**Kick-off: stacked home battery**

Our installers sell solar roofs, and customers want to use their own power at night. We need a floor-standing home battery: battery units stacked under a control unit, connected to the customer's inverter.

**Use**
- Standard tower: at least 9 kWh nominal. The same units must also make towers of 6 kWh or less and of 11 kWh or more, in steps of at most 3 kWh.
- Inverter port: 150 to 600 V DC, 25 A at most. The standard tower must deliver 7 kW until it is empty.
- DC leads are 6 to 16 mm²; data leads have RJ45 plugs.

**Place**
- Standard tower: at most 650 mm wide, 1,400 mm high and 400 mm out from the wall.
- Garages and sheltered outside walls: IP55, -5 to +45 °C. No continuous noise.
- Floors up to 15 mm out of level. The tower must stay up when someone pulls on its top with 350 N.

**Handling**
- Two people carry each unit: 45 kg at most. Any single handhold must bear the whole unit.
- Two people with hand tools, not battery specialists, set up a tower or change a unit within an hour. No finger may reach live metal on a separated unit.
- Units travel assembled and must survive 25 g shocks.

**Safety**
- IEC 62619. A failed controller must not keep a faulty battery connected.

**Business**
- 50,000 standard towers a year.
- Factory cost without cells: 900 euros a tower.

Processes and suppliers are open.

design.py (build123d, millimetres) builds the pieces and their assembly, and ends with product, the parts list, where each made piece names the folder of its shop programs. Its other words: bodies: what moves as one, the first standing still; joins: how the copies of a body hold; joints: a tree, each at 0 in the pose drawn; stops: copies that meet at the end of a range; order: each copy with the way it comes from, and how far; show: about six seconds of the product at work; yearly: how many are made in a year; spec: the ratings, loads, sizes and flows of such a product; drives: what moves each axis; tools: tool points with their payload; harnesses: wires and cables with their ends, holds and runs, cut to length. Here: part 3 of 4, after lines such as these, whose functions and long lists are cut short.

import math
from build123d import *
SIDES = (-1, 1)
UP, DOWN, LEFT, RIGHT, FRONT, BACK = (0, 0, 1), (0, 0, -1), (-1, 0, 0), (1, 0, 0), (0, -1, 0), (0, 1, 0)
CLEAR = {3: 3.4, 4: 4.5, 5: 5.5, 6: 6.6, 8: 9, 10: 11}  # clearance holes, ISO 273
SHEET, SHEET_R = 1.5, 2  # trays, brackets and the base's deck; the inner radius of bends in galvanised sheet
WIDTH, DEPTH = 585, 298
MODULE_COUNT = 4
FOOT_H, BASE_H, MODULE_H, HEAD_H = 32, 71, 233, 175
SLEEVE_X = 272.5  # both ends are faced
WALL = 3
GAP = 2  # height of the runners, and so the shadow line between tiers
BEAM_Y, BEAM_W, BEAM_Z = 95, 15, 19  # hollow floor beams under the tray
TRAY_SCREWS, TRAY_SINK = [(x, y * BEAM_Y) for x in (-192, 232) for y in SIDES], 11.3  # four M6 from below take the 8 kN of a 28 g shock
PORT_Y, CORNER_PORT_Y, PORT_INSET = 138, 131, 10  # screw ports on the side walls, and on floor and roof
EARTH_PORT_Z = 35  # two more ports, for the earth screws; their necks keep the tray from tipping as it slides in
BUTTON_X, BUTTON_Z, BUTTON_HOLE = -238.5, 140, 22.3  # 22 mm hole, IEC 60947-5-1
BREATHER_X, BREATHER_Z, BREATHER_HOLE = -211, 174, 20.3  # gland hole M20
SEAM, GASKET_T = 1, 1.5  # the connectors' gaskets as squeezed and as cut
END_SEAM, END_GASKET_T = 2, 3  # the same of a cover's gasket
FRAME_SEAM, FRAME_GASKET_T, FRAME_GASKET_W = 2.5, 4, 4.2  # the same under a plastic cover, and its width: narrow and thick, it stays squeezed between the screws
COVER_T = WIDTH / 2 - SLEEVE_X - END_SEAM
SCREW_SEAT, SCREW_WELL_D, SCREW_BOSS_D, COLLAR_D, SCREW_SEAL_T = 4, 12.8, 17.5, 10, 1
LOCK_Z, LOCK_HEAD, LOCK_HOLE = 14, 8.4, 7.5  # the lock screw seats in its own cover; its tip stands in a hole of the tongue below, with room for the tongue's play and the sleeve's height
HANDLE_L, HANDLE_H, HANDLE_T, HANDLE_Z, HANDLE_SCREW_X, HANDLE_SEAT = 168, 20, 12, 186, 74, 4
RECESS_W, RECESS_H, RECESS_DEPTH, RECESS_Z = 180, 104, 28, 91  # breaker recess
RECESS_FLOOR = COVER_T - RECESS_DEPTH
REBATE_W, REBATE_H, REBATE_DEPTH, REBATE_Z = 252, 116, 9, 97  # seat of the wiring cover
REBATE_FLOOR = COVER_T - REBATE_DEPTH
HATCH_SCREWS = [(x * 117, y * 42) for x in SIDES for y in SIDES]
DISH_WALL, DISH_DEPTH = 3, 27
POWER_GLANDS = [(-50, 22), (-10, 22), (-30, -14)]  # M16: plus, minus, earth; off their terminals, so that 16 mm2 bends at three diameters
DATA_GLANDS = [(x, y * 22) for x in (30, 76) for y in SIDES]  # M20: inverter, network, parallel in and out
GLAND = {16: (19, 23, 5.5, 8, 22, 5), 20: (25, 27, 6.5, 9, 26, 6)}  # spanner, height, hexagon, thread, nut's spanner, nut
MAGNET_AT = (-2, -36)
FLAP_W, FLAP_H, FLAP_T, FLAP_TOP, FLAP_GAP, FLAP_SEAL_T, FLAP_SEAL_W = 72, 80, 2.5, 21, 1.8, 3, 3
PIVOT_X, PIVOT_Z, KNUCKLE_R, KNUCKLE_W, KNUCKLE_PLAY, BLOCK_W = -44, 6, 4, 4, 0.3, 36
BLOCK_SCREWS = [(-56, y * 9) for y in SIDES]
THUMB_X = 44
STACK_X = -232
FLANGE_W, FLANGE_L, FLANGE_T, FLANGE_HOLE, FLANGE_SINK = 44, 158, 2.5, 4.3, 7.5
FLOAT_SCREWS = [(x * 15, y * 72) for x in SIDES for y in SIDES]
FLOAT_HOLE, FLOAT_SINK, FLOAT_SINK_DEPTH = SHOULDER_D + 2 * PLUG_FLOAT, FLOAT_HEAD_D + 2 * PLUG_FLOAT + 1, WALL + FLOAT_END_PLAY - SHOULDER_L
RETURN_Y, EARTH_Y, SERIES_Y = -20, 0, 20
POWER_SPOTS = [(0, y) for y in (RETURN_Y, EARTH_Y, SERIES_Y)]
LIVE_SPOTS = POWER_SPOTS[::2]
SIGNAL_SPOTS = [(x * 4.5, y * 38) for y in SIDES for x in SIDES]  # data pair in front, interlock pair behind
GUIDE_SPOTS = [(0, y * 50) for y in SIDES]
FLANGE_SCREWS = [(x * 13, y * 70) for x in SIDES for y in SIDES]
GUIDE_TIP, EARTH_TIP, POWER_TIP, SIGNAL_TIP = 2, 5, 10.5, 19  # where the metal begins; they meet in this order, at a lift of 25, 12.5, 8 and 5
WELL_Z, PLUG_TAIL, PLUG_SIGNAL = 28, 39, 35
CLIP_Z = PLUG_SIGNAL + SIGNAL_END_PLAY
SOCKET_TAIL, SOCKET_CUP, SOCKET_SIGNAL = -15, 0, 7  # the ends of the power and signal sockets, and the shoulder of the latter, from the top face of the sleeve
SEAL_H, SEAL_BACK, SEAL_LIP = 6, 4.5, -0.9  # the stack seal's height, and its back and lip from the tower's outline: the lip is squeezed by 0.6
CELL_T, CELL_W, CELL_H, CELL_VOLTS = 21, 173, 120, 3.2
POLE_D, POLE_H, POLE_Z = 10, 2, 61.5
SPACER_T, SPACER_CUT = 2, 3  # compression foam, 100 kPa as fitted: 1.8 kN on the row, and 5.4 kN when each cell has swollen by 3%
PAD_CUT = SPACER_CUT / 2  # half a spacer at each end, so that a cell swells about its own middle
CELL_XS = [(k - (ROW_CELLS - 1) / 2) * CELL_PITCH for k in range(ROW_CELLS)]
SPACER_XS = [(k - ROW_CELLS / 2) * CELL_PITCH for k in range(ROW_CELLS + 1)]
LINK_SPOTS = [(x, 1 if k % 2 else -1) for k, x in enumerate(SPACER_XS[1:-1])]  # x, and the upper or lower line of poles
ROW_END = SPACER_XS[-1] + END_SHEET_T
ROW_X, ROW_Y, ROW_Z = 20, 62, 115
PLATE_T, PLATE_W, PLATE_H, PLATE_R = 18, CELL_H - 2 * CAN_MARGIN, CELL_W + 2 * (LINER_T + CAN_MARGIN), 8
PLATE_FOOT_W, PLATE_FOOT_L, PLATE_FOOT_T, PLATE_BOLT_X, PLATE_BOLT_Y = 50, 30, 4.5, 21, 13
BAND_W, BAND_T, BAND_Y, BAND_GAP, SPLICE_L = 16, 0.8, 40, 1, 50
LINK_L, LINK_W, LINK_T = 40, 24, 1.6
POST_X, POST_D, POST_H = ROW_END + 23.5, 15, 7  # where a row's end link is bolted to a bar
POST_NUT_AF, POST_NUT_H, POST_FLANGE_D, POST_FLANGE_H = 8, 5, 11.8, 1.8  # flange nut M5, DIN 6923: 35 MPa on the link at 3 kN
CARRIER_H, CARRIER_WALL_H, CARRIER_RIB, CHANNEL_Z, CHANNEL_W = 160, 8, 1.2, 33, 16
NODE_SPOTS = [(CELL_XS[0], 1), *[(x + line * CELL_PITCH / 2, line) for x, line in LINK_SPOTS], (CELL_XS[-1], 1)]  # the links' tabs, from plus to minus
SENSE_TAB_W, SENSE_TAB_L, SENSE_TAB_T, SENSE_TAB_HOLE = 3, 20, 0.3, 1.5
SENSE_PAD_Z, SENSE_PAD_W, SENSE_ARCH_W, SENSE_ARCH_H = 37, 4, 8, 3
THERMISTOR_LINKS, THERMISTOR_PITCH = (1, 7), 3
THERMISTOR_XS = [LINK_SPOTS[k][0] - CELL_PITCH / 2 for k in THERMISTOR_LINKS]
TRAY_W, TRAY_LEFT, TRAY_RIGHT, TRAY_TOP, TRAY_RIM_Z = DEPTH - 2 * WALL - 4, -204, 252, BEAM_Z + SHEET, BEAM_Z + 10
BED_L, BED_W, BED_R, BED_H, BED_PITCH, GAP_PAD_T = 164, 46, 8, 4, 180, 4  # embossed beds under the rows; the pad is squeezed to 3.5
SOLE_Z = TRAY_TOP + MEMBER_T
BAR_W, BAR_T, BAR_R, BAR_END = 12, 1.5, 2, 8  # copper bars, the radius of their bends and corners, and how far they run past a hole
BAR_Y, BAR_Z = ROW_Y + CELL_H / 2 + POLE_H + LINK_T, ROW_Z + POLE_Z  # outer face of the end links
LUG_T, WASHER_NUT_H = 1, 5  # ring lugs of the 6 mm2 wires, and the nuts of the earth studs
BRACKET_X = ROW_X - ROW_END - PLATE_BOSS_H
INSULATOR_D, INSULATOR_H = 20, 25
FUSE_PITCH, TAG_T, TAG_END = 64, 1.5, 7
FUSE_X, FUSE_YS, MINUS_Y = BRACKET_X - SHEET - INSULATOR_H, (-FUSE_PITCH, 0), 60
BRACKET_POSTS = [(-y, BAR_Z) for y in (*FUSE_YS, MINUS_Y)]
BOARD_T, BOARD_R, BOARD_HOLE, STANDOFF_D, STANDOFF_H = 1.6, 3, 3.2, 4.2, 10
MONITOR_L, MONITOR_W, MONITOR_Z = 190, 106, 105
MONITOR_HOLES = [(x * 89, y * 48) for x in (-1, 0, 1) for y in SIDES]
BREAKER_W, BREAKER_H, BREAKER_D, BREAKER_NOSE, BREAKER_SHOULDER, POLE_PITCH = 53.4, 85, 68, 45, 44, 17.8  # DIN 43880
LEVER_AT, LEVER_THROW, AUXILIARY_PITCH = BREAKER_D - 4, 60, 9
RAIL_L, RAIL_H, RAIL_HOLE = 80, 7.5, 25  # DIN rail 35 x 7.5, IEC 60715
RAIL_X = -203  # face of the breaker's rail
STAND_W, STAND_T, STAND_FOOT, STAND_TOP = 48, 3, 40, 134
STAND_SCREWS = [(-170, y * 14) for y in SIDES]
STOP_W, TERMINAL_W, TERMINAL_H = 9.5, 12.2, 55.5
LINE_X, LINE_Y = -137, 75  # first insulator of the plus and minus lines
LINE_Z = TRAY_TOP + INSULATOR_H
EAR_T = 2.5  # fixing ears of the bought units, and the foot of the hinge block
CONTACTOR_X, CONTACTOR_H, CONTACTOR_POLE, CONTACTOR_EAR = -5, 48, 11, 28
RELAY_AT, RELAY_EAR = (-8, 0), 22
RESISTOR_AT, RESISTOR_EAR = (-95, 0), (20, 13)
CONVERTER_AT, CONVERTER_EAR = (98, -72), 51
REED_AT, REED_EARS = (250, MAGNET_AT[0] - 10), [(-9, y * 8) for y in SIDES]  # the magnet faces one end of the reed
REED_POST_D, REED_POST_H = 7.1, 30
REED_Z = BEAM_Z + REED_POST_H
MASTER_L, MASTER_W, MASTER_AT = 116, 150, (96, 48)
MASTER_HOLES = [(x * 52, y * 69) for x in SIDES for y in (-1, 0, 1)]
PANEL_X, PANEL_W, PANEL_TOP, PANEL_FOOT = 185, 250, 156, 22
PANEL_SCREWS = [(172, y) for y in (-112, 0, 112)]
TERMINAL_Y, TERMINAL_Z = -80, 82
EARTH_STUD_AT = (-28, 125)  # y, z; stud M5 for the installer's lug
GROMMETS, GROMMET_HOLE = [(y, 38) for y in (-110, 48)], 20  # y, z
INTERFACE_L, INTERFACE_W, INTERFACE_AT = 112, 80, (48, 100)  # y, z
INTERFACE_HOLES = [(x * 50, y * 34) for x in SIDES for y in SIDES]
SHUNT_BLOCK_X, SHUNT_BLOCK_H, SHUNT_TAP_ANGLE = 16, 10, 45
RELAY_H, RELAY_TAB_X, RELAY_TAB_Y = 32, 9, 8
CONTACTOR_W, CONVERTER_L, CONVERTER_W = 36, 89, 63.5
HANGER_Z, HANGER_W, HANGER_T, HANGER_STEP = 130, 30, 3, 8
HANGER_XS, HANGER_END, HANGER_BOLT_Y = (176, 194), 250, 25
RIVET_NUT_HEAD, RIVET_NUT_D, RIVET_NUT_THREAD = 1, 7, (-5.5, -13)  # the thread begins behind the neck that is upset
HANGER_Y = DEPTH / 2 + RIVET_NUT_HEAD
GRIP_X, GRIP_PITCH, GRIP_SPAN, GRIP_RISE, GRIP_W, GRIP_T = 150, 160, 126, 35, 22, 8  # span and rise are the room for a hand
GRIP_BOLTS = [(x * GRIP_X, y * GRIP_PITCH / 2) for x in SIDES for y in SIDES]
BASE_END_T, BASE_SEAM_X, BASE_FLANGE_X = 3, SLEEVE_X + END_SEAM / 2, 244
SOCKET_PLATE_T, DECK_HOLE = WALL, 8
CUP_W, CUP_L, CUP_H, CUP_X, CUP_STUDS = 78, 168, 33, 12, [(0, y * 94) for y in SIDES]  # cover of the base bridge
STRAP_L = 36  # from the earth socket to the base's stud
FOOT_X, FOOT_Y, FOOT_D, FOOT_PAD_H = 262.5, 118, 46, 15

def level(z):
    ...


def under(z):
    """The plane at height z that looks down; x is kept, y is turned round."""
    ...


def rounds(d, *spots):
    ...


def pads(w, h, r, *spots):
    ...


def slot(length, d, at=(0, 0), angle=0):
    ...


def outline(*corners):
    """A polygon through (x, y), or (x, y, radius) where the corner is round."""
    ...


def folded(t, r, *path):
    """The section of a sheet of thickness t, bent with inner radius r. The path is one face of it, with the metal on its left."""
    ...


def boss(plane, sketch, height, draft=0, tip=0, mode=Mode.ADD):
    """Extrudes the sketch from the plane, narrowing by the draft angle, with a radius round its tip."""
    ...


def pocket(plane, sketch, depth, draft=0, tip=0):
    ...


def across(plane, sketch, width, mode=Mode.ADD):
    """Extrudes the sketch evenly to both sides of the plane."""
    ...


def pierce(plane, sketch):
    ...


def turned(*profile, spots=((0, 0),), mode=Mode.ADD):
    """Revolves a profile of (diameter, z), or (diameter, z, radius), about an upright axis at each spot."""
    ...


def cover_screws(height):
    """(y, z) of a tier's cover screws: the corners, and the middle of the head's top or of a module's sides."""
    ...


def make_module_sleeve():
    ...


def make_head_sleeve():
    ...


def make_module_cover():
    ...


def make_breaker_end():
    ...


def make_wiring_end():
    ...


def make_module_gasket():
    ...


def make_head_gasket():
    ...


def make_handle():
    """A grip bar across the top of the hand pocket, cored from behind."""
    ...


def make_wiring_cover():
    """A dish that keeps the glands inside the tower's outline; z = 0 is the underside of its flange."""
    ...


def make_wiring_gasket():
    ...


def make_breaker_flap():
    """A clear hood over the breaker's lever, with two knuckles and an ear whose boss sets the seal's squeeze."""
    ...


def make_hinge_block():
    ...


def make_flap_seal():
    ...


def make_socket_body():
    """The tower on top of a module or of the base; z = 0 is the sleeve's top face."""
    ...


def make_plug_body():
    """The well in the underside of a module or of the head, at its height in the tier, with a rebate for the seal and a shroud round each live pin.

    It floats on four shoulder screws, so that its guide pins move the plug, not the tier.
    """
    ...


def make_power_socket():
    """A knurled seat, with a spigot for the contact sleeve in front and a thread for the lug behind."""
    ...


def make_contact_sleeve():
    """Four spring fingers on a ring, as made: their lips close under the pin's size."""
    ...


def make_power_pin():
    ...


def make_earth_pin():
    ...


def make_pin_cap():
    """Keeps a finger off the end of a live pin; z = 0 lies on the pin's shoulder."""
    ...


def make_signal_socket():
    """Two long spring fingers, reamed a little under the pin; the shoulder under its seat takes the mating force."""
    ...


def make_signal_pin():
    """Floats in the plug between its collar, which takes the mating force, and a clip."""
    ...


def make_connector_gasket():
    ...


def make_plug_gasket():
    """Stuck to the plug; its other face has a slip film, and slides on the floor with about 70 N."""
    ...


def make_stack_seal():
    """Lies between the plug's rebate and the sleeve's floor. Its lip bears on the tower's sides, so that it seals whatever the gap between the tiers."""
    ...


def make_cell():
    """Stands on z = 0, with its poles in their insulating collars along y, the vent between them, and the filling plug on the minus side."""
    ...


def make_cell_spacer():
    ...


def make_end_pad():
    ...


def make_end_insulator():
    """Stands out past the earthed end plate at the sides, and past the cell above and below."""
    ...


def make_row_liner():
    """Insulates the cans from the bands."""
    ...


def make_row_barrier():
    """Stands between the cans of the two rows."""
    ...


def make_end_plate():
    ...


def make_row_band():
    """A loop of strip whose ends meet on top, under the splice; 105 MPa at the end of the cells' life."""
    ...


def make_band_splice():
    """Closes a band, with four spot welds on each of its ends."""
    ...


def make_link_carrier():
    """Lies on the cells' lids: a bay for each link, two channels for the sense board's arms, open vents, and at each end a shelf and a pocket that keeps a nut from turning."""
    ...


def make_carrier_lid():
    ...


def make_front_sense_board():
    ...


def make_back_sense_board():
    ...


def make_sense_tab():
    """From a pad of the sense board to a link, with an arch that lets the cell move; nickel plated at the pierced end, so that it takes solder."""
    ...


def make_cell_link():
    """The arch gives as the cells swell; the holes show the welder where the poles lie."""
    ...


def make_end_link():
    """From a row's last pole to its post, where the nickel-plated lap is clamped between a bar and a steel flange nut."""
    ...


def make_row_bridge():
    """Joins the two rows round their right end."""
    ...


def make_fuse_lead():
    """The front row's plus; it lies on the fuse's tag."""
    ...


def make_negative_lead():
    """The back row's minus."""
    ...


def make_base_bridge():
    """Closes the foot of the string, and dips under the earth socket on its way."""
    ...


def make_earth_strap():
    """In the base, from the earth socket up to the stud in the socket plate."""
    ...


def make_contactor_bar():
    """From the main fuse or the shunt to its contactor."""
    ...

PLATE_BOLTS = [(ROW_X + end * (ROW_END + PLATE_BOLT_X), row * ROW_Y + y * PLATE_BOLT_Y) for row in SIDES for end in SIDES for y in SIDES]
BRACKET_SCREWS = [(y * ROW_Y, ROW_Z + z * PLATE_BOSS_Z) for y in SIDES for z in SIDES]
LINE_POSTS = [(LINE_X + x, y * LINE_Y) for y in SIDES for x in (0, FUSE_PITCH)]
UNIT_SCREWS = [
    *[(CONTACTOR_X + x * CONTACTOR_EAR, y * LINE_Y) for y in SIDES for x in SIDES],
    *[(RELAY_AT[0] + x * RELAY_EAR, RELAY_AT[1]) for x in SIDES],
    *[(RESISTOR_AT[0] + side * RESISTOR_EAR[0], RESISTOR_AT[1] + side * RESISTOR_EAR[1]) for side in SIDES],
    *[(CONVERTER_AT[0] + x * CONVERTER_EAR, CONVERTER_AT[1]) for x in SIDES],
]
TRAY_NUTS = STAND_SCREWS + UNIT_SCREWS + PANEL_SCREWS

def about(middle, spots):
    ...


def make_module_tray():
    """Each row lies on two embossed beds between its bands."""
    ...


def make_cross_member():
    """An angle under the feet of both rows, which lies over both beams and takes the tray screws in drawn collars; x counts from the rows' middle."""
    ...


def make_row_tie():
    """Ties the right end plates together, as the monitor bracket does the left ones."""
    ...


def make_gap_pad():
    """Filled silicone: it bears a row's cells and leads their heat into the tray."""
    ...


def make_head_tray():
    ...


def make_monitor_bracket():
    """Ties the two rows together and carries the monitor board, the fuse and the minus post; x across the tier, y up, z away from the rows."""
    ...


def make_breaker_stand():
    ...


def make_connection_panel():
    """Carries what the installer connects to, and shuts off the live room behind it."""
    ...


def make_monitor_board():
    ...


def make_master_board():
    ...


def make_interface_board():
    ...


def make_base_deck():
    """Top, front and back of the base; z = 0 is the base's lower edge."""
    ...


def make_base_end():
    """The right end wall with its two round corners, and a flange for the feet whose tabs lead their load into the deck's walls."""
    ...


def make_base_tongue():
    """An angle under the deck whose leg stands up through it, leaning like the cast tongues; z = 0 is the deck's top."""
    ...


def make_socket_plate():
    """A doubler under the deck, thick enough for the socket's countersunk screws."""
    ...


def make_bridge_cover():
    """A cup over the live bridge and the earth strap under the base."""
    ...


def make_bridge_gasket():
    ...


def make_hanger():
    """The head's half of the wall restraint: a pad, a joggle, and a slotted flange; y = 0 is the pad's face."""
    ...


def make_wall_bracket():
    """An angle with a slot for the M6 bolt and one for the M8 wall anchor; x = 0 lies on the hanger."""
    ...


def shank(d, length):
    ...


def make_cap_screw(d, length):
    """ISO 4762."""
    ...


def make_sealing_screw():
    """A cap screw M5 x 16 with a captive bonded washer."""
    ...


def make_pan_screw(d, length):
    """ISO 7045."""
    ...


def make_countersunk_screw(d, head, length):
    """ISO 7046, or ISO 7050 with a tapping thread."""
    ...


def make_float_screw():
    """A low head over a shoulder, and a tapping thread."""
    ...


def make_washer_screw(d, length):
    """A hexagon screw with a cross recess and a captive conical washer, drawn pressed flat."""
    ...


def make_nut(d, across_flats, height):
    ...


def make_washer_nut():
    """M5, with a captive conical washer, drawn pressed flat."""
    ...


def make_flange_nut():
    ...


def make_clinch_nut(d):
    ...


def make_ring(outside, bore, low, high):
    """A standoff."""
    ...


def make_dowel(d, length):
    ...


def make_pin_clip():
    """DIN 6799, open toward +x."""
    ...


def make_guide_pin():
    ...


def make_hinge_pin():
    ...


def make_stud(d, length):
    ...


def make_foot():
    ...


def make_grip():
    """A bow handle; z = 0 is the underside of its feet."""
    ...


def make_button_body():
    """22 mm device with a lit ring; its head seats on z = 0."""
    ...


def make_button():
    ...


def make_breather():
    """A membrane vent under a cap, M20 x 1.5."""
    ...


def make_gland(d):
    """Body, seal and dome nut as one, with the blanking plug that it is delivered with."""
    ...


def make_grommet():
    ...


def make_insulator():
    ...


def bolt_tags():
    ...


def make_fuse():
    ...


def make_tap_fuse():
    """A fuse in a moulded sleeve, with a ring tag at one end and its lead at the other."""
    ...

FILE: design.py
def make_shunt():
    """A manganin strip between copper blocks, each tapped for a sense screw."""
    blocks = [(x * SHUNT_BLOCK_X, 0) for x in SIDES]
    with BuildPart() as shunt:
        bolt_tags()
        boss(Plane.XY, pads(BAR_W, BAR_W, 0, *blocks), SHUNT_BLOCK_H)
        pierce(Plane.XY, rounds(5, *blocks))
    return shunt.part


def make_contactor():
    poles = [(x * CONTACTOR_POLE, 0) for x in SIDES]
    with BuildPart() as case:
        boss(Plane.XY, pads(2 * CONTACTOR_EAR + 12, 20, 6) - rounds(CLEAR[4], *[(x * CONTACTOR_EAR, 0) for x in SIDES]), EAR_T)
        boss(Plane.XY, pads(44, CONTACTOR_W, 4), CONTACTOR_H - 1.5, tip=1)
        boss(Plane.XY, rounds(11, *poles), CONTACTOR_H)
        boss(Plane.XY, pads(2, 30, 0), CONTACTOR_H + 8)  # barrier between the poles
        pocket(under(CONTACTOR_H), rounds(5, *poles), 10)
    return case.part


def make_precharge_relay():
    with BuildPart() as case:
        boss(Plane.XY, pads(2 * RELAY_EAR + 10, 14, 5) - rounds(CLEAR[4], *[(x * RELAY_EAR, 0) for x in SIDES]), EAR_T)
        boss(Plane.XY, pads(30, 30, 2), RELAY_H, tip=1)
        boss(level(RELAY_H), pads(0.8, 6.3, 0, *[(x * RELAY_TAB_X, y * RELAY_TAB_Y) for x in SIDES for y in SIDES]), 9)
    return case.part


def make_precharge_resistor():
    ears = [(side * RESISTOR_EAR[0], side * RESISTOR_EAR[1]) for side in SIDES]
    with BuildPart() as case:
        boss(Plane.XY, pads(50, 16, 0), 16)
        pierce(Plane.YZ, pads(1.5, 4, 0, *[(y, 16) for y in (-4.5, -1.5, 1.5, 4.5)]))
        boss(Plane.XY, pads(10, 11, 0, *ears) - rounds(CLEAR[4], *ears), EAR_T)
        across(Plane.YZ, rounds(2, (0, 8)), 70)
    return case.part


def make_converter():
    with BuildPart() as case:
        boss(Plane.XY, pads(2 * CONVERTER_EAR + 12, 24, 4) - rounds(CLEAR[4], *[(x * CONVERTER_EAR, 0) for x in SIDES]), EAR_T)
        boss(Plane.XY, pads(CONVERTER_L, CONVERTER_W, 3), 25, tip=1)
    return case.part


def make_reed_switch():
    with BuildPart() as case:
        boss(Plane.XY, pads(17, 28, 1, (-5.5, 0)) - rounds(CLEAR[4], *REED_EARS), EAR_T)
        boss(Plane.XY, pads(6, 28, 1), 7)
    return case.part


def make_thermistor():
    """Its two legs end on the sense board's pads at y = 0."""
    with BuildPart() as probe:
        boss(Plane.XY, pads(4.5, 14, 0.4, (0, 13)), 2.5)
        boss(Plane.XY, pads(0.5, 8, 0, *[(x * THERMISTOR_PITCH / 2, 3.2) for x in SIDES]), 0.4)
    return probe.part


def make_rail():
    """DIN rail 35 x 7.5; z = 0 is the face of its lips."""
    with BuildPart() as rail:
        across(Plane.YZ, folded(1, 0.5, (-17.5, -1), (-13.5, -1), (-13.5, -RAIL_H), (13.5, -RAIL_H), (13.5, -1), (17.5, -1)), RAIL_L)
        for side in SIDES:
            pierce(Plane.XY, slot(15, 5.3, (side * RAIL_HOLE, 0)))
    return rail.part


def rail_device(width, height, shoulder, nose, depth):
    """A case with a DIN foot, on a rail that runs along x."""
    boss(level(-5.5), pads(width, height, 0), shoulder + 5.5)
    boss(Plane.XY, pads(width, nose, 0), depth)
    pierce(Plane.YZ, pads(32, 6, 0, (0, -3)) + pads(35.2, 1.2, 0, (0, -0.6)))


def make_breaker():
    """Two poles and, toward +x, a module with two small terminals at each end: those of the shunt trip, and those of the auxiliary contact."""
    poles, auxiliaries = (-POLE_PITCH, 0), [POLE_PITCH + x * AUXILIARY_PITCH / 2 for x in SIDES]
    flare = 12 * math.tan(math.radians(LEVER_THROW / 2))
    with BuildPart() as case:
        rail_device(BREAKER_W, BREAKER_H, BREAKER_SHOULDER, BREAKER_NOSE, BREAKER_D)
        for xs, mouth in ((poles, 8), (auxiliaries, 4.5)):
            across(level(24), pads(mouth, 16, 0, *[(x, y * BREAKER_H / 2) for x in xs for y in SIDES]), mouth, Mode.SUBTRACT)
            pocket(under(BREAKER_SHOULDER), rounds(mouth - 0.5, *[(x, y * 33) for x in xs for y in SIDES]), 6)
        across(Plane.YZ, rounds(12.4, (0, LEVER_AT)) + outline((0, LEVER_AT - 4), (flare, LEVER_AT + 8), (-flare, LEVER_AT + 8)), BREAKER_W - 7.6, Mode.SUBTRACT)
    return case.part


def make_breaker_lever():
    with BuildPart() as lever:
        across(Plane.YZ, rounds(12) + pads(4, 15, 1.5, (0, 7.5)), BREAKER_W - 8)
    return lever.part


def make_terminal():
    with BuildPart() as case:
        rail_device(TERMINAL_W, TERMINAL_H, 35, 39, 47)
        across(level(19), pads(8, 20, 0, *[(0, y * TERMINAL_H / 2) for y in SIDES]), 9, Mode.SUBTRACT)
        pocket(under(47), rounds(7, *[(0, y * 12) for y in SIDES]), 10)
    return case.part


def make_end_stop():
    with BuildPart() as case:
        rail_device(STOP_W, 45, 22, 24, 30)
        pocket(under(30), rounds(5), 8)
    return case.part


def make_thumb_screw():
    teeth = 24
    with BuildPart() as screw:
        boss(Plane.XY, rounds(8), 6)
        boss(level(6), outline(*[tuple(Vector(8 - 0.5 * (k % 2), 0).rotate(Axis.Z, 180 * k / teeth))[:2] for k in range(2 * teeth)]), 3.5)  # straight knurl
        shank(4, 12)
    return screw.part


def make_rivet_nut():
    """Closed at its far end, so that the wall stays tight; the head seats on z = 0."""
    start, end = RIVET_NUT_THREAD
    with BuildPart() as nut:
        turned((0, -16), (RIVET_NUT_D, -16), (RIVET_NUT_D, 0), (10, 0), (10, RIVET_NUT_HEAD), (5.6, RIVET_NUT_HEAD), (5.6, start), (5, start), (5, end), (0, end))
    return nut.part


# ---------------------------------------------------------------- Places


def on(point, axis, x_dir=None):
    """The place at a point whose z lies along the axis."""
    return Plane(point, x_dir=x_dir or (BACK if axis[0] else RIGHT), z_dir=axis).location


def copies(piece, units, places=(Location(),)):
    """The piece at each of its places in each unit, unit by unit."""
    return [unit * place * piece for unit in units for place in places]


def at(spots, z, axis=UP):
    return [on((x, y, z), axis) for x, y in spots]


HALF_TURN, OVER = Rot(0, 0, 180), Rot(0, 180, 0)
BASE = [Pos(0, 0, FOOT_H)]
TIER_ZS = [FOOT_H + BASE_H + k * MODULE_H for k in range(MODULE_COUNT + 1)]
TIERS = [Pos(0, 0, z) for z in TIER_ZS]
MODULES, HEAD, HEAD_Z = TIERS[:-1], TIERS[-1:], TIER_ZS[-1]
FEET = [(x * FOOT_X, y * FOOT_Y) for x in SIDES for y in SIDES]

RIGHT_END = on((SLEEVE_X + END_SEAM, 0, 0), RIGHT)
LEFT_END = HALF_TURN * RIGHT_END
ENDS = [tier * end for tier in TIERS for end in (LEFT_END, RIGHT_END)]
MODULE_ENDS, HEAD_ENDS = ENDS[:-2], ENDS[-2:]
SCREW_SEATS = [end * seat for ends, height in ((MODULE_ENDS, MODULE_H), (HEAD_ENDS, HEAD_H)) for end in ends for seat in at(cover_screws(height), SCREW_SEAT)]
RECESS = [HEAD_ENDS[0] * Pos(0, RECESS_Z, RECESS_FLOOR)]
HATCH = [HEAD_ENDS[1] * Pos(0, REBATE_Z, REBATE_FLOOR + FRAME_SEAM)]

PLUGS = [tier * Pos(STACK_X, 0, 0) for tier in TIERS]
SOCKETS = [PLUGS[0] * Pos(0, 0, -SHEET), *PLUGS[1:]]  # the base's hangs under its deck
CUP = [SOCKETS[0] * on((CUP_X, 0, -SOCKET_PLATE_T - FRAME_SEAM), DOWN)]

ROWS = [module * Pos(ROW_X, side * ROW_Y, ROW_Z) * turn for module in MODULES for side, turn in zip(SIDES, (Location(), HALF_TURN))]
LIDS = [row * on((0, -CELL_H / 2, 0), FRONT) for row in ROWS]  # the plane of the cells' lids
BRACKETS = [module * on((BRACKET_X, 0, 0), LEFT, FRONT) for module in MODULES]
ROW_TIES = [module * on((2 * ROW_X - BRACKET_X, 0, 0), RIGHT) for module in MODULES]
MODULE_BAR_SCREWS = [
    *[on((ROW_X + end * POST_X, side * (BAR_Y + BAR_T), BAR_Z), (0, side, 0)) for end in SIDES for side in SIDES],
    *[on((FUSE_X - laps, y, BAR_Z), LEFT) for y, laps in zip((*FUSE_YS, MINUS_Y), (TAG_T + BAR_T, TAG_T + LUG_T, BAR_T + LUG_T))],
]
SENSE_TABS = [Pos(x, line * (SENSE_PAD_Z + (SENSE_TAB_L - SENSE_PAD_W) / 2), POLE_H + LINK_T) * Rot(0, 0, 90 * line) for x, line in NODE_SPOTS]

BREAKER_RAIL = [HEAD[0] * on((RAIL_X, 0, RECESS_Z), LEFT, UP)]
TERMINAL_RAIL = [HEAD[0] * on((PANEL_X + SHEET + RAIL_H, TERMINAL_Y, TERMINAL_Z), RIGHT)]
RAILS = BREAKER_RAIL + TERMINAL_RAIL
RAIL_SCREWS = [(x * RAIL_HOLE, 0) for x in SIDES]
PANEL = [HEAD[0] * on((PANEL_X, 0, 0), RIGHT)]
BUTTON = [HEAD[0] * on((BUTTON_X, -DEPTH / 2, BUTTON_Z), FRONT)]
HANGERS = [HEAD[0] * Pos(0, HANGER_Y, HANGER_Z) * turn for turn in (OVER, Location())]
TAG_Z, CONTACTOR_Z = LINE_Z + TAG_T, TRAY_TOP + CONTACTOR_H
TAPS = {  # the fuse of each thin wire, bolted where that leaves the power path
    net: Pos(*spot) * Rot(0, 0, angle)
    for net, spot, angle in (
        *[(f"B{sign}", (CONTACTOR_X - CONTACTOR_POLE, side * LINE_Y, CONTACTOR_Z + BAR_T), -90 * side) for sign, side in zip("-+", SIDES)],
        *[(f"K{sign}", (CONTACTOR_X + CONTACTOR_POLE, side * LINE_Y, CONTACTOR_Z + LUG_T), -30 * side) for sign, side in zip("-+", SIDES)],
        *[(f"SHUNT_{leg}", (LINE_X + FUSE_PITCH / 2 + side * SHUNT_BLOCK_X, -LINE_Y, LINE_Z + SHUNT_BLOCK_H), SHUNT_TAP_ANGLE) for leg, side in zip("AB", SIDES)],
        ("CHARGE", (*LINE_POSTS[3], TAG_Z + BAR_T), -120),
    )
}
HEAD_BAR_SCREWS = [*at(LINE_POSTS[::2], TAG_Z + LUG_T), *at(LINE_POSTS[1:2], TAG_Z + BAR_T), *[tap * Pos(0, 0, LUG_T) for tap in TAPS.values()]]

if __name__ == "__main__":
    washer_screw, pan_screw, board_screw = make_washer_screw(5, 10), make_pan_screw(4, 8), make_pan_screw(3, 6)
    flange_screw, cover_pan_screw = make_countersunk_screw(3.9, FLANGE_SINK, 13), make_pan_screw(4, 12)
    standoff, clinch_nut, insulator, fuse = make_ring(STANDOFF_D, 3, 0, STANDOFF_H), make_clinch_nut(4), make_insulator(), make_fuse()
    end_stop, earth_stud, washer_nut = make_end_stop(), make_stud(5, 16), make_washer_nut()
    large_clinch_nut, rivet_nut = make_clinch_nut(6), make_rivet_nut()
    assembly = Compound(children=[
        *copies(make_base_deck(), BASE),  # Base deck
        *copies(make_base_end(), BASE, [HALF_TURN, Location()]),  # Base end
        *copies(make_base_tongue(), TIERS[:1], [HALF_TURN, Location()]),  # Base tongue
        *copies(make_socket_plate(), SOCKETS[:1]),  # Socket plate
        *copies(make_stud(4, 12), SOCKETS[:1], at(about((CUP_X, 0), CUP_STUDS), 0, DOWN)),  # Cover stud
        *copies(earth_stud, SOCKETS[:1], at([(STRAP_L, EARTH_Y)], 0, DOWN)),  # Strap stud
        *copies(make_earth_strap(), SOCKETS[:1], [Pos(0, EARTH_Y, SOCKET_TAIL - BAR_T)]),  # Earth strap
        *copies(washer_nut, SOCKETS[:1], at([(STRAP_L, EARTH_Y)], -SOCKET_PLATE_T - BAR_T, DOWN)),  # Strap nut
        *copies(make_base_bridge(), SOCKETS[:1], [Pos(0, 0, SOCKET_TAIL)]),  # Base bridge
        *copies(make_bridge_gasket(), CUP, [Pos(0, 0, -FRAME_GASKET_T)]),  # Bridge gasket
        *copies(make_bridge_cover(), CUP),  # Bridge cover
        *copies(make_nut(4, 7, 3.2), CUP, at(CUP_STUDS[::-1], FLANGE_T)),  # Cover nut
        *copies(make_nut(10, 17, 8), BASE, at(FEET, SHEET + BASE_END_T)),  # Weld nut
        *copies(make_foot(), at(FEET, 0)),  # Foot
        *copies(make_nut(10, 16, 8.4), BASE, at(FEET, SHEET, DOWN)),  # Foot nut

        *copies(make_socket_body(), SOCKETS),  # Socket body
        *copies(make_power_socket(), SOCKETS, at(POWER_SPOTS, 0)),  # Power socket
        *copies(make_contact_sleeve(), SOCKETS, at(POWER_SPOTS, 0)),  # Contact sleeve
        *copies(make_signal_socket(), SOCKETS, at(SIGNAL_SPOTS, 0)),  # Signal socket
        *copies(make_stack_seal(), PLUGS, [Pos(0, 0, GAP + WALL + SEAL_H / 2)]),  # Stack seal
        *copies(make_plug_body(), PLUGS),  # Plug body
        *copies(make_power_pin(), PLUGS, at(LIVE_SPOTS, 0)),  # Power pin
        *copies(make_pin_cap(), PLUGS, at(LIVE_SPOTS, POWER_TIP, DOWN)),  # Pin cap
        *copies(make_earth_pin(), PLUGS, at([(0, EARTH_Y)], 0)),  # Earth pin
        *copies(make_signal_pin(), PLUGS, at(SIGNAL_SPOTS, 0)),  # Signal pin
        *copies(make_pin_clip(), PLUGS, [Pos(x, y, CLIP_Z) * Rot(0, 0, 180 * (x > 0)) for x, y in SIGNAL_SPOTS]),  # Pin clip
        *copies(make_guide_pin(), PLUGS, at(GUIDE_SPOTS, GUIDE_TIP)),  # Guide pin
        *copies(make_connector_gasket(), SOCKETS, [Pos(0, 0, -WALL - SEAM)]),  # Connector gasket
        *copies(make_plug_gasket(), PLUGS, [Pos(0, 0, GAP + WALL + SEAM - GASKET_T)]),  # Plug gasket
        *copies(flange_screw, SOCKETS, at(FLANGE_SCREWS, 0)),  # Connector screw
        *copies(make_float_screw(), PLUGS, at(FLOAT_SCREWS, GAP + FLOAT_SINK_DEPTH, DOWN)),  # Float screw
        *copies(washer_screw, PLUGS, at(POWER_SPOTS, PLUG_TAIL + LUG_T)),  # Pin screw
        *copies(washer_screw, SOCKETS[1:], at(POWER_SPOTS, SOCKET_TAIL - LUG_T, DOWN)),  # Socket screw
        *copies(make_cell(), LIDS, [Pos(x, 0, -CELL_H) * Rot(0, 0, 180 * (k % 2)) for k, x in enumerate(CELL_XS)]),  # Cell
        *copies(make_cell_spacer(), ROWS, [on((x - SPACER_CUT / 2, 0, 0), RIGHT) for x in SPACER_XS[1:-1]]),  # Cell spacer
        *copies(make_end_pad(), ROWS, [on((end * (SPACER_XS[-1] - PAD_CUT), 0, 0), (end, 0, 0)) for end in SIDES]),  # End pad
        *copies(make_end_insulator(), ROWS, [on((end * SPACER_XS[-1], 0, 0), (end, 0, 0)) for end in SIDES]),  # End insulator
        *copies(make_end_plate(), ROWS, [on((end * ROW_END, 0, 0), (end, 0, 0), (0, end, 0)) for end in SIDES]),  # End plate
        *copies(make_row_liner(), ROWS, [on((0, 0, side * CELL_W / 2), (0, 0, side)) for side in SIDES]),  # Row liner
        *copies(make_row_band(), ROWS, [Pos(0, side * BAND_Y, 0) for side in SIDES]),  # Row band
        *copies(make_band_splice(), ROWS, [on((0, side * BAND_Y, PLATE_H / 2 + BAND_T), UP, BACK) for side in SIDES]),  # Band splice
        *copies(make_link_carrier(), LIDS),  # Link carrier
        *copies(make_flange_nut(), LIDS, at([(x * POST_X, POLE_Z) for x in SIDES], POLE_H, DOWN)),  # Post nut
        *copies(make_cell_link(), LIDS, at([(x, line * POLE_Z) for x, line in LINK_SPOTS], POLE_H)),  # Cell link
        *copies(make_end_link(), LIDS, [Pos(SPACER_XS[0], POLE_Z, POLE_H) * HALF_TURN, Pos(SPACER_XS[-1], POLE_Z, POLE_H)]),  # End link
        *copies(make_thermistor(), LIDS, at([(x, SENSE_PAD_Z) for x in THERMISTOR_XS], POLE_H + LINK_T)),  # Thermistor
        *copies(make_front_sense_board(), LIDS[::2], [Pos(0, 0, POLE_H)]),  # Front sense board
        *copies(make_back_sense_board(), LIDS[1::2], [Pos(0, 0, POLE_H)]),  # Back sense board
        *copies(make_sense_tab(), LIDS, SENSE_TABS),  # Sense tab
        *copies(make_carrier_lid(), LIDS, [Pos(0, 0, CARRIER_WALL_H)]),  # Carrier lid
        *copies(make_module_tray(), MODULES),  # Module tray
        *copies(make_gap_pad(), MODULES, at([(ROW_X, y * ROW_Y) for y in SIDES], TRAY_TOP + BED_H)),  # Gap pad
        *copies(large_clinch_nut, MODULES, at(PLATE_BOLTS, BEAM_Z, DOWN)),  # Plate nut
        *copies(make_cross_member(), MODULES, [Pos(ROW_X, 0, TRAY_TOP) * turn for turn in (HALF_TURN, Location())]),  # Cross member
        *copies(make_cap_screw(6, 16), MODULES, at(PLATE_BOLTS, SOLE_Z + PLATE_FOOT_T)),  # Plate bolt
        *copies(make_row_barrier(), ROWS[::2], [on((0, CELL_H / 2, 0), BACK)]),  # Row barrier
        *copies(make_row_tie(), ROW_TIES),  # Row tie
        *copies(pan_screw, ROW_TIES, at(BRACKET_SCREWS, SHEET)),  # Tie screw
        *copies(large_clinch_nut, HEAD, at(TRAY_SCREWS, TRAY_TOP)),  # Floor nut
        *copies(make_countersunk_screw(6, TRAY_SINK, 25), TIERS, at(TRAY_SCREWS, GAP, DOWN)),  # Tray screw
        *copies(washer_screw, MODULES, [on((-SLEEVE_X - 2 * LUG_T, PORT_Y, EARTH_PORT_Z), LEFT)]),  # Earth screw
        *copies(washer_screw, HEAD, [on((end * (SLEEVE_X + LUG_T), -end * PORT_Y, EARTH_PORT_Z), (end, 0, 0)) for end in SIDES]),  # Earth screw
        *copies(make_monitor_bracket(), BRACKETS),  # Monitor bracket
        *copies(pan_screw, BRACKETS, at(BRACKET_SCREWS, SHEET)),  # Bracket screw
        *copies(standoff, BRACKETS, at(about((0, MONITOR_Z), MONITOR_HOLES), 0)),  # Standoff
        *copies(make_monitor_board(), BRACKETS, [Pos(0, MONITOR_Z, STANDOFF_H)]),  # Monitor board
        *copies(board_screw, BRACKETS, at(about((0, MONITOR_Z), MONITOR_HOLES), STANDOFF_H + BOARD_T)),  # Board screw
        *copies(insulator, BRACKETS, at(BRACKET_POSTS, SHEET)),  # Insulator
        *copies(washer_screw, BRACKETS, at(BRACKET_POSTS, 0, DOWN)),  # Insulator screw
        *copies(fuse, MODULES, [on((FUSE_X, sum(FUSE_YS) / 2, BAR_Z), LEFT)]),  # Module fuse
        *copies(make_row_bridge(), MODULES),  # Row bridge
        *copies(make_fuse_lead(), MODULES),  # Fuse lead
        *copies(make_negative_lead(), MODULES),  # Negative lead
        *copies(washer_screw, MODULES, MODULE_BAR_SCREWS),  # Bar screw
        *copies(washer_screw, HEAD, HEAD_BAR_SCREWS),  # Bar screw
        *copies(washer_screw, SOCKETS[:1], at(POWER_SPOTS, SOCKET_TAIL - BAR_T, DOWN)),  # Bridge screw
        *copies(make_module_sleeve(), MODULES),  # Module sleeve
        *copies(make_module_cover(), MODULE_ENDS),  # Module cover
        *copies(make_module_gasket(), MODULE_ENDS, [Pos(0, 0, -END_GASKET_T)]),  # Module gasket
        *copies(make_sealing_screw(), SCREW_SEATS),  # Cover screw
        *copies(make_handle(), MODULE_ENDS, [Pos(0, HANDLE_Z, COVER_T - HANDLE_T)]),  # Handle
        *copies(make_cap_screw(5, 12), MODULE_ENDS, at([(x * HANDLE_SCREW_X, HANDLE_Z) for x in SIDES], COVER_T - HANDLE_T + HANDLE_SEAT)),  # Handle screw
        *copies(make_countersunk_screw(4, LOCK_HEAD, 12), ENDS, [Pos(0, LOCK_Z, COVER_T)]),  # Lock screw
        *copies(make_breather(), MODULES, [on((BREATHER_X, DEPTH / 2, BREATHER_Z), BACK)]),  # Breather
        *copies(make_nut(20, 26, 6), MODULES, [on((BREATHER_X, DEPTH / 2 - WALL, BREATHER_Z), FRONT)]),  # Breather nut
        *copies(make_head_sleeve(), HEAD),  # Head sleeve
        *copies(make_breaker_end(), HEAD_ENDS[:1]),  # Breaker end
        *copies(make_wiring_end(), HEAD_ENDS[1:]),  # Wiring end
        *copies(make_head_gasket(), HEAD_ENDS, [Pos(0, 0, -END_GASKET_T)]),  # Head gasket
        *copies(make_button_body(), BUTTON),  # Button body
        *copies(make_button(), BUTTON),  # Button
        *copies(make_nut(22, 25, 3), BUTTON, at([(0, 0)], -WALL, DOWN)),  # Button nut
        *copies(make_flap_seal(), RECESS),  # Flap seal
        *copies(make_breaker_flap(), RECESS),  # Breaker flap
        *copies(make_hinge_block(), RECESS),  # Hinge block
        *copies(make_hinge_pin(), RECESS, [on((PIVOT_X, 0, PIVOT_Z), BACK)]),  # Hinge pin
        *copies(pan_screw, RECESS, at(BLOCK_SCREWS, EAR_T)),  # Hinge screw
        *copies(make_thumb_screw(), RECESS, [Pos(THUMB_X, 0, FLAP_GAP + FLAP_T)]),  # Thumb screw
        *copies(make_wiring_gasket(), HATCH, [Pos(0, 0, -FRAME_GASKET_T)]),  # Wiring gasket
        *copies(make_wiring_cover(), HATCH),  # Wiring cover
        *copies(cover_pan_screw, HATCH, at(HATCH_SCREWS, DISH_WALL)),  # Wiring cover screw
        *copies(make_gland(16), HATCH, at(POWER_GLANDS, DISH_WALL - DISH_DEPTH)),  # Power gland
        *copies(make_nut(16, *GLAND[16][4:]), HATCH, at(POWER_GLANDS, -DISH_DEPTH, DOWN)),  # Power gland nut
        *copies(make_gland(20), HATCH, at(DATA_GLANDS, DISH_WALL - DISH_DEPTH)),  # Data gland
        *copies(make_nut(20, *GLAND[20][4:]), HATCH, at(DATA_GLANDS, -DISH_DEPTH, DOWN)),  # Data gland nut
        *copies(make_dowel(10, 3), HATCH, at([MAGNET_AT], -DISH_DEPTH, DOWN)),  # Magnet
        *copies(make_head_tray(), HEAD),  # Head tray
        *copies(clinch_nut, HEAD, at(TRAY_NUTS, BEAM_Z, DOWN)),  # Tray nut
        *copies(pan_screw, HEAD, at(STAND_SCREWS, TRAY_TOP + STAND_T)),  # Stand screw
        *copies(pan_screw, HEAD, at(UNIT_SCREWS, TRAY_TOP + EAR_T)),  # Unit screw
        *copies(pan_screw, HEAD, at(PANEL_SCREWS, TRAY_TOP + SHEET)),  # Panel screw
        *copies(insulator, HEAD, at(LINE_POSTS, TRAY_TOP)),  # Insulator
        *copies(washer_screw, HEAD, at(LINE_POSTS, BEAM_Z, DOWN)),  # Insulator screw
        *copies(make_contactor_bar(), HEAD, at(LINE_POSTS[1::2], TAG_Z)),  # Contactor bar
        *copies(make_shunt(), HEAD, [Pos(LINE_X + FUSE_PITCH / 2, -LINE_Y, LINE_Z)]),  # Shunt
        *copies(fuse, HEAD, [Pos(LINE_X + FUSE_PITCH / 2, LINE_Y, LINE_Z)]),  # Fuse
        *copies(make_tap_fuse(), HEAD, TAPS.values()),  # Tap fuse
        *copies(make_contactor(), HEAD, at([(CONTACTOR_X, y * LINE_Y) for y in SIDES], TRAY_TOP)),  # Contactor
        *copies(make_precharge_relay(), HEAD, at([RELAY_AT], TRAY_TOP)),  # Precharge relay
        *copies(make_precharge_resistor(), HEAD, at([RESISTOR_AT], TRAY_TOP)),  # Precharge resistor
        *copies(make_converter(), HEAD, at([CONVERTER_AT], TRAY_TOP)),  # Converter
        *copies(make_ring(REED_POST_D, 4, 0, REED_POST_H), HEAD, at(about(REED_AT, REED_EARS), BEAM_Z)),  # Reed standoff
        *copies(make_reed_switch(), HEAD, at([REED_AT], REED_Z)),  # Reed switch
        *copies(pan_screw, HEAD, at(about(REED_AT, REED_EARS), REED_Z + EAR_T)),  # Reed screw
        *copies(standoff, HEAD, at(about(MASTER_AT, MASTER_HOLES), BEAM_Z)),  # Standoff
        *copies(make_master_board(), HEAD, at([MASTER_AT], BEAM_Z + STANDOFF_H)),  # Master board
        *copies(board_screw, HEAD, at(about(MASTER_AT, MASTER_HOLES), BEAM_Z + STANDOFF_H + BOARD_T)),  # Board screw
        *copies(make_breaker_stand(), HEAD),  # Breaker stand
        *copies(make_rail(), RAILS),  # Rail
        *copies(pan_screw, RAILS, at(RAIL_SCREWS, 1 - RAIL_H)),  # Rail screw
        *copies(clinch_nut, BREAKER_RAIL, at(RAIL_SCREWS, -RAIL_H - STAND_T, DOWN)),  # Rail nut
        *copies(clinch_nut, TERMINAL_RAIL, at(RAIL_SCREWS, -RAIL_H - SHEET, DOWN)),  # Rail nut
        *copies(make_breaker(), BREAKER_RAIL),  # Breaker
        *copies(make_breaker_lever(), BREAKER_RAIL, [Pos(0, 0, LEVER_AT) * Rot(-LEVER_THROW / 2, 0, 0)]),  # Breaker lever
        *copies(end_stop, BREAKER_RAIL, [Pos(x * (BREAKER_W + STOP_W) / 2, 0, 0) for x in SIDES]),  # End stop
        *copies(end_stop, TERMINAL_RAIL, [Pos(x * (TERMINAL_W + STOP_W / 2), 0, 0) for x in SIDES]),  # End stop
        *copies(make_terminal(), TERMINAL_RAIL, [Pos(x * TERMINAL_W / 2, 0, 0) for x in SIDES]),  # Terminal
        *copies(make_connection_panel(), HEAD),  # Connection panel
        *copies(make_grommet(), PANEL, at(GROMMETS, 0)),  # Grommet
        *copies(earth_stud, PANEL, at([EARTH_STUD_AT], 0)),  # Earth stud
        *copies(washer_nut, PANEL, [Pos(*EARTH_STUD_AT, SHEET + LUG_T + z) for z in (0, WASHER_NUT_H)]),  # Earth nut
        *copies(standoff, PANEL, at(about(INTERFACE_AT, INTERFACE_HOLES), 0)),  # Standoff
        *copies(make_interface_board(), PANEL, at([INTERFACE_AT], STANDOFF_H)),  # Interface board
        *copies(board_screw, PANEL, at(about(INTERFACE_AT, INTERFACE_HOLES), STANDOFF_H + BOARD_T)),  # Board screw
        *copies(rivet_nut, HANGERS, [on((x, -RIVET_NUT_HEAD, 0), BACK) for x in HANGER_XS]),  # Rivet nut
        *copies(rivet_nut, HEAD, at(GRIP_BOLTS, HEAD_H)),  # Rivet nut
        *copies(make_grip(), HEAD, [on((x * GRIP_X, 0, HEAD_H + RIVET_NUT_HEAD), UP, BACK) for x in SIDES]),  # Grip
        *copies(make_cap_screw(5, 20), HEAD, at(GRIP_BOLTS, HEAD_H + RIVET_NUT_HEAD + GRIP_T)),  # Grip screw
        *copies(make_hanger(), HANGERS),  # Hanger
        *copies(make_washer_screw(5, 16), HANGERS, [on((x, HANGER_T, 0), BACK) for x in HANGER_XS]),  # Hanger screw
        *copies(make_wall_bracket(), HANGERS, [Pos(HANGER_END, 0, 0)]),  # Wall bracket
        *copies(make_washer_screw(6, 14), HANGERS, [on((HANGER_END + HANGER_T, HANGER_BOLT_Y, 0), RIGHT)]),  # Hanger bolt
        *copies(make_nut(6, 10, 5.2), HANGERS, [on((HANGER_END - HANGER_T, HANGER_BOLT_Y, 0), LEFT)]),  # Hanger nut
    ])


# ---------------------------------------------------------------- Pieces

WHITE, DARK = "#e6e6e4 paint", "#323335 paint"
EXTRUSION, CASTING, STEEL, GALVANISED = "aluminium 6063-T6", "aluminium A380", "steel DC01", "galvanised steel DX51D"
MADE = {
    (EXTRUSION, WHITE): ["Module sleeve"],
    (EXTRUSION, DARK): ["Head sleeve"],
    (CASTING, WHITE): ["Module cover"],
    (CASTING, DARK): ["Breaker end", "Wiring end"],
    (CASTING, "aluminium"): ["End plate"],
    (STEEL, DARK): ["Base deck", "Base tongue", "Socket plate"],
    ("structural steel S355", DARK): ["Base end", "Hanger", "Wall bracket"],  # 145 MPa under a foot's 410 N; 155 MPa under a pull of 400 N on the head
    ("structural steel S355", "zinc steel"): ["Cross member"],  # 180 MPa at 28 g sideways, when the rows lean together by 0.6
    (GALVANISED, "zinc steel"): ["Module tray", "Head tray", "Monitor bracket", "Row tie", "Breaker stand", "Connection panel"],
    ("stainless steel 304", "stainless steel"): ["Row band", "Band splice"],
    ("aluminium 1050-H14", "aluminium"): ["Cell link"],
    ("aluminium 1050-H14", "nickel"): ["Sense tab", "End link"],  # only the end that is soldered or bolted is plated
    ("copper ETP", "#e8701a plastic"): ["Row bridge", "Fuse lead", "Negative lead", "Base bridge"],  # an epoxy coat, with bare tinned lands at the joints
    ("copper ETP", "tin"): ["Earth strap", "Contactor bar"],
    ("brass C360", "silver"): ["Power pin", "Earth pin", "Power socket"],
    ("brass C360", "gold"): ["Signal pin"],
    ("beryllium copper", "silver"): ["Contact sleeve"],  # from bar that the mill has aged (C17300 TH04), which yields at 1100 MPa
    ("beryllium copper", "gold"): ["Signal socket"],
    ("PA6-GF30 V0", "black plastic"): ["Socket body", "Plug body"],
    ("PA6", "black plastic"): ["Hinge block"],  # unfilled, so that its eyes stretch over the knurled pin
    ("PA6 V0", "black plastic"): ["Pin cap"],
    ("PA6-GF30", "light grey plastic"): ["Handle"],
    ("PC-ABS V0", "black plastic"): ["Link carrier", "Bridge cover"],
    ("PC V0", "#323335 plastic"): ["Wiring cover"],
    ("PC V0", "clear"): ["Breaker flap", "Carrier lid"],
    ("PC V0", "black plastic"): ["End insulator", "Row liner", "Row barrier"],
    ("silicone", "grey rubber"): ["Gap pad"],  # filled with ceramic to conduct heat
    ("silicone", "black rubber"): ["Stack seal"],  # self-lubricating, 40 Shore A
    ("foam", "grey rubber"): ["Module gasket"],  # all gaskets are closed-cell EPDM with an adhesive back
    ("foam", "black rubber"): ["Head gasket", "Wiring gasket", "Connector gasket", "Plug gasket", "Bridge gasket", "Flap seal"],
    ("foam", "dark grey rubber"): ["Cell spacer", "End pad"],  # microcellular polyurethane of a battery grade, which takes no set
    ("FR4", "green"): ["Front sense board", "Back sense board", "Monitor board", "Master board", "Interface board"],
}
STANDARD = {
    "ISO4762 M5x12": ["Handle screw"],
    "ISO4762 M5x20": ["Grip screw"],
    "ISO4762 M6x16": ["Plate bolt"],  # with a thread-locking patch
    "ISO7045 M3x6": ["Board screw"],
    "ISO7045 M4x8": ["Bracket screw", "Tie screw", "Stand screw", "Unit screw", "Reed screw", "Panel screw", "Rail screw", "Hinge screw"],
    "ISO7045 M4x12": ["Wiring cover screw"],
    "ISO4032 M4": ["Cover nut"],
    "ISO4032 M6": ["Hanger nut"],
    "ISO4032 M10": ["Foot nut"],
    "DIN6799 1.9": ["Pin clip"],
    "CLINCH M4": ["Tray nut", "Rail nut"],
    "CLINCH M6": ["Plate nut", "Floor nut"],
    "STANDOFF M3x10": ["Standoff"],
    "STANDOFF M4x30": ["Reed standoff"],
    "STUD M4x12": ["Cover stud"],
    "STUD M5x16": ["Earth stud", "Strap stud"],
    "MAGNET 10x3": ["Magnet"],
}
STAINLESS = {"material": "stainless steel 304", "finish": "stainless steel"}
OUTDOORS = ["Handle screw", "Grip screw", "Hinge screw", "Wiring cover screw"]


def thread(male, d, pitch, start, end, x=0):
    return {"male": male, "d": d, "pitch": pitch, "from": [x, 0, start], "to": [x, 0, end]}


def unit(name, material, finish, grams, *threads):
    return {"bought": name, "material": material, "finish": finish, "grams": grams, **({"threads": list(threads)} if threads else {})}


PUSH_BUTTON = "stainless start button 22 mm, spring return, 5 A, light ring 12 V, IP65"
BREAKER = "DC circuit breaker 2-pole C32 600 V 6 kA, with shunt trip 12 V 12 W and auxiliary contact 600 V 0.5 A"
POWER_GLAND = "nylon cable gland M16 x 1.5 with seal and blanking plug, IP68"
DATA_GLAND = "nylon cable gland M20 x 1.5 for RJ45 leads, with slit seal for 5 to 7 mm and blanking plug, IP67"
BREATHER = "membrane breather valve M20 x 1.5, IP68"
FLOAT_SCREW = "low-head shoulder screw for float-mounted connectors, shoulder 5 x 2, tapping thread 3.9 x 10, cross recess"
UNITS = {
    "Cell": unit("prismatic LiFePO4 cell 3.2 V 25 Ah, 173 x 21 x 120", "aluminium", "blue plastic", 780),
    "Thermistor": unit("NTC thermistor 10k, epoxy head with leads", "epoxy", "black plastic", 0.3),
    "Fuse": unit("fuse link 40 A 700 V DC aR 20 kA, bolt tags", "steatite", "white ceramic", 42),
    "Module fuse": unit("fuse link 80 A 700 V DC aR 20 kA, bolt tags", "steatite", "white ceramic", 42),
    "Tap fuse": unit("in-line fuse 2 A time-lag 600 V DC 10 kA, with ring tag M5 and lead", "PBT-GF30 V0", "black plastic", 5),
    "Insulator": unit("busbar insulator 25 high M5, 660 V", "BMC with brass inserts", "red plastic", 16, thread(False, 5, 0.8, 0, 9), thread(False, 5, 0.8, INSULATOR_H, INSULATOR_H - 9)),
    "Shunt": unit("current shunt 50 A 50 mV", "copper", "copper", 30, *[thread(False, 5, 0.8, SHUNT_BLOCK_H, 0, x * SHUNT_BLOCK_X) for x in SIDES]),
    "Contactor": unit("sealed DC contactor 60 A 750 V, coil 12 V 3 W", "PBT-GF30 V0", "black plastic", 165, *[thread(False, 5, 0.8, CONTACTOR_H, CONTACTOR_H - 10, x * CONTACTOR_POLE) for x in SIDES]),
    "Precharge relay": unit("DC relay 10 A 750 V, coil 12 V 2 W", "PBT-GF30 V0", "black plastic", 55),
    "Precharge resistor": unit("aluminium-housed PTC resistor 100 ohm 600 V, 200 J pulse, self-limiting", "aluminium", "gold", 32),
    "Converter": unit("isolated DC converter 150 to 1000 V in, 12 V 40 W out, potted", "PBT-GF30 V0", "black plastic", 210),
    "Reed switch": unit("reed switch 12 V 0.5 A, flange case with leads", "PA6", "black plastic", 5),
    "Breaker": unit(BREAKER, "PA6-GF30 V0", "light grey plastic", 300),
    "Breaker lever": unit(BREAKER, "PA6-GF30 V0", "blue plastic", 8),
    "Terminal": unit("rail terminal 16 mm2 76 A 1000 V", "PA6-GF30 V0", "light grey plastic", 30),
    "End stop": unit("screw end clamp for 35 mm rail", "PA6", "grey plastic", 10),
    "Rail": unit("DIN rail 35 x 7.5, slotted, 80 long", "zinc steel", "zinc steel", 27),
    "Button body": unit(PUSH_BUTTON, "stainless steel 304", "stainless steel", 28.8, thread(True, 22, 1, 0, -16)),
    "Button": unit(PUSH_BUTTON, "stainless steel 304", "stainless steel", 4.8),
    "Button nut": unit(PUSH_BUTTON, "nickel brass", "nickel", 5, thread(False, 22, 1, 0, 3)),
    "Power gland": unit(POWER_GLAND, "PA6", "black plastic", 6.4, thread(True, 16, 1.5, 0, -7)),
    "Power gland nut": unit(POWER_GLAND, "PA6", "black plastic", 1.3, thread(False, 16, 1.5, 0, 5)),
    "Data gland": unit(DATA_GLAND, "PA6", "black plastic", 11.5, thread(True, 20, 1.5, 0, -8)),
    "Data gland nut": unit(DATA_GLAND, "PA6", "black plastic", 2, thread(False, 20, 1.5, 0, 6)),
    "Breather": unit(BREATHER, "PA6", "light grey plastic", 6, thread(True, 20, 1.5, 0, -10)),
    "Breather nut": unit(BREATHER, "PA6", "light grey plastic", 2, thread(False, 20, 1.5, 0, 6)),
    "Cover screw": unit("socket head cap screw M5 x 16 with captive bonded sealing washer", "stainless steel 304", "stainless steel", 4.4, thread(True, 5, 0.8, 0, -15)),
    "Tray screw": unit("countersunk screw M6 x 25, cross recess, ISO 7046, with sealant under the head", "stainless steel 304", "stainless steel", 5.6, thread(True, 6, 1, -2.7, -25)),
    "Post nut": unit("flange nut M5, smooth, class 8, zinc plated, DIN 6923", "steel, class 8", "zinc steel", 2.1, thread(False, 5, 0.8, 0, POST_NUT_H)),
    "Grommet": unit("open grommet, bore 15, groove 20 x 1.5", "rubber", "black rubber", 2),
    "Foot": unit("levelling foot, fixed base M10 x 45, base 46, 150 kg", "zinc steel", "#323335 plastic", 70, thread(True, 10, 1.5, 23, 68)),

    "Weld nut": unit("hexagon weld nut M10, DIN 929", "mild steel S235", DARK, 10, thread(False, 10, 1.5, 0, 8)),
    "Rivet nut": unit("blind rivet nut M5, closed end, flat head with seal, sheet 3-5.5", "zinc steel", "zinc steel", 3, thread(False, 5, 0.8, *RIVET_NUT_THREAD)),
    "Grip": unit("bow handle, glass-filled nylon, rounded edges, two holes for M5 at pitch 160, hand room 126 x 35", "PA6-GF30", "black plastic", 55),
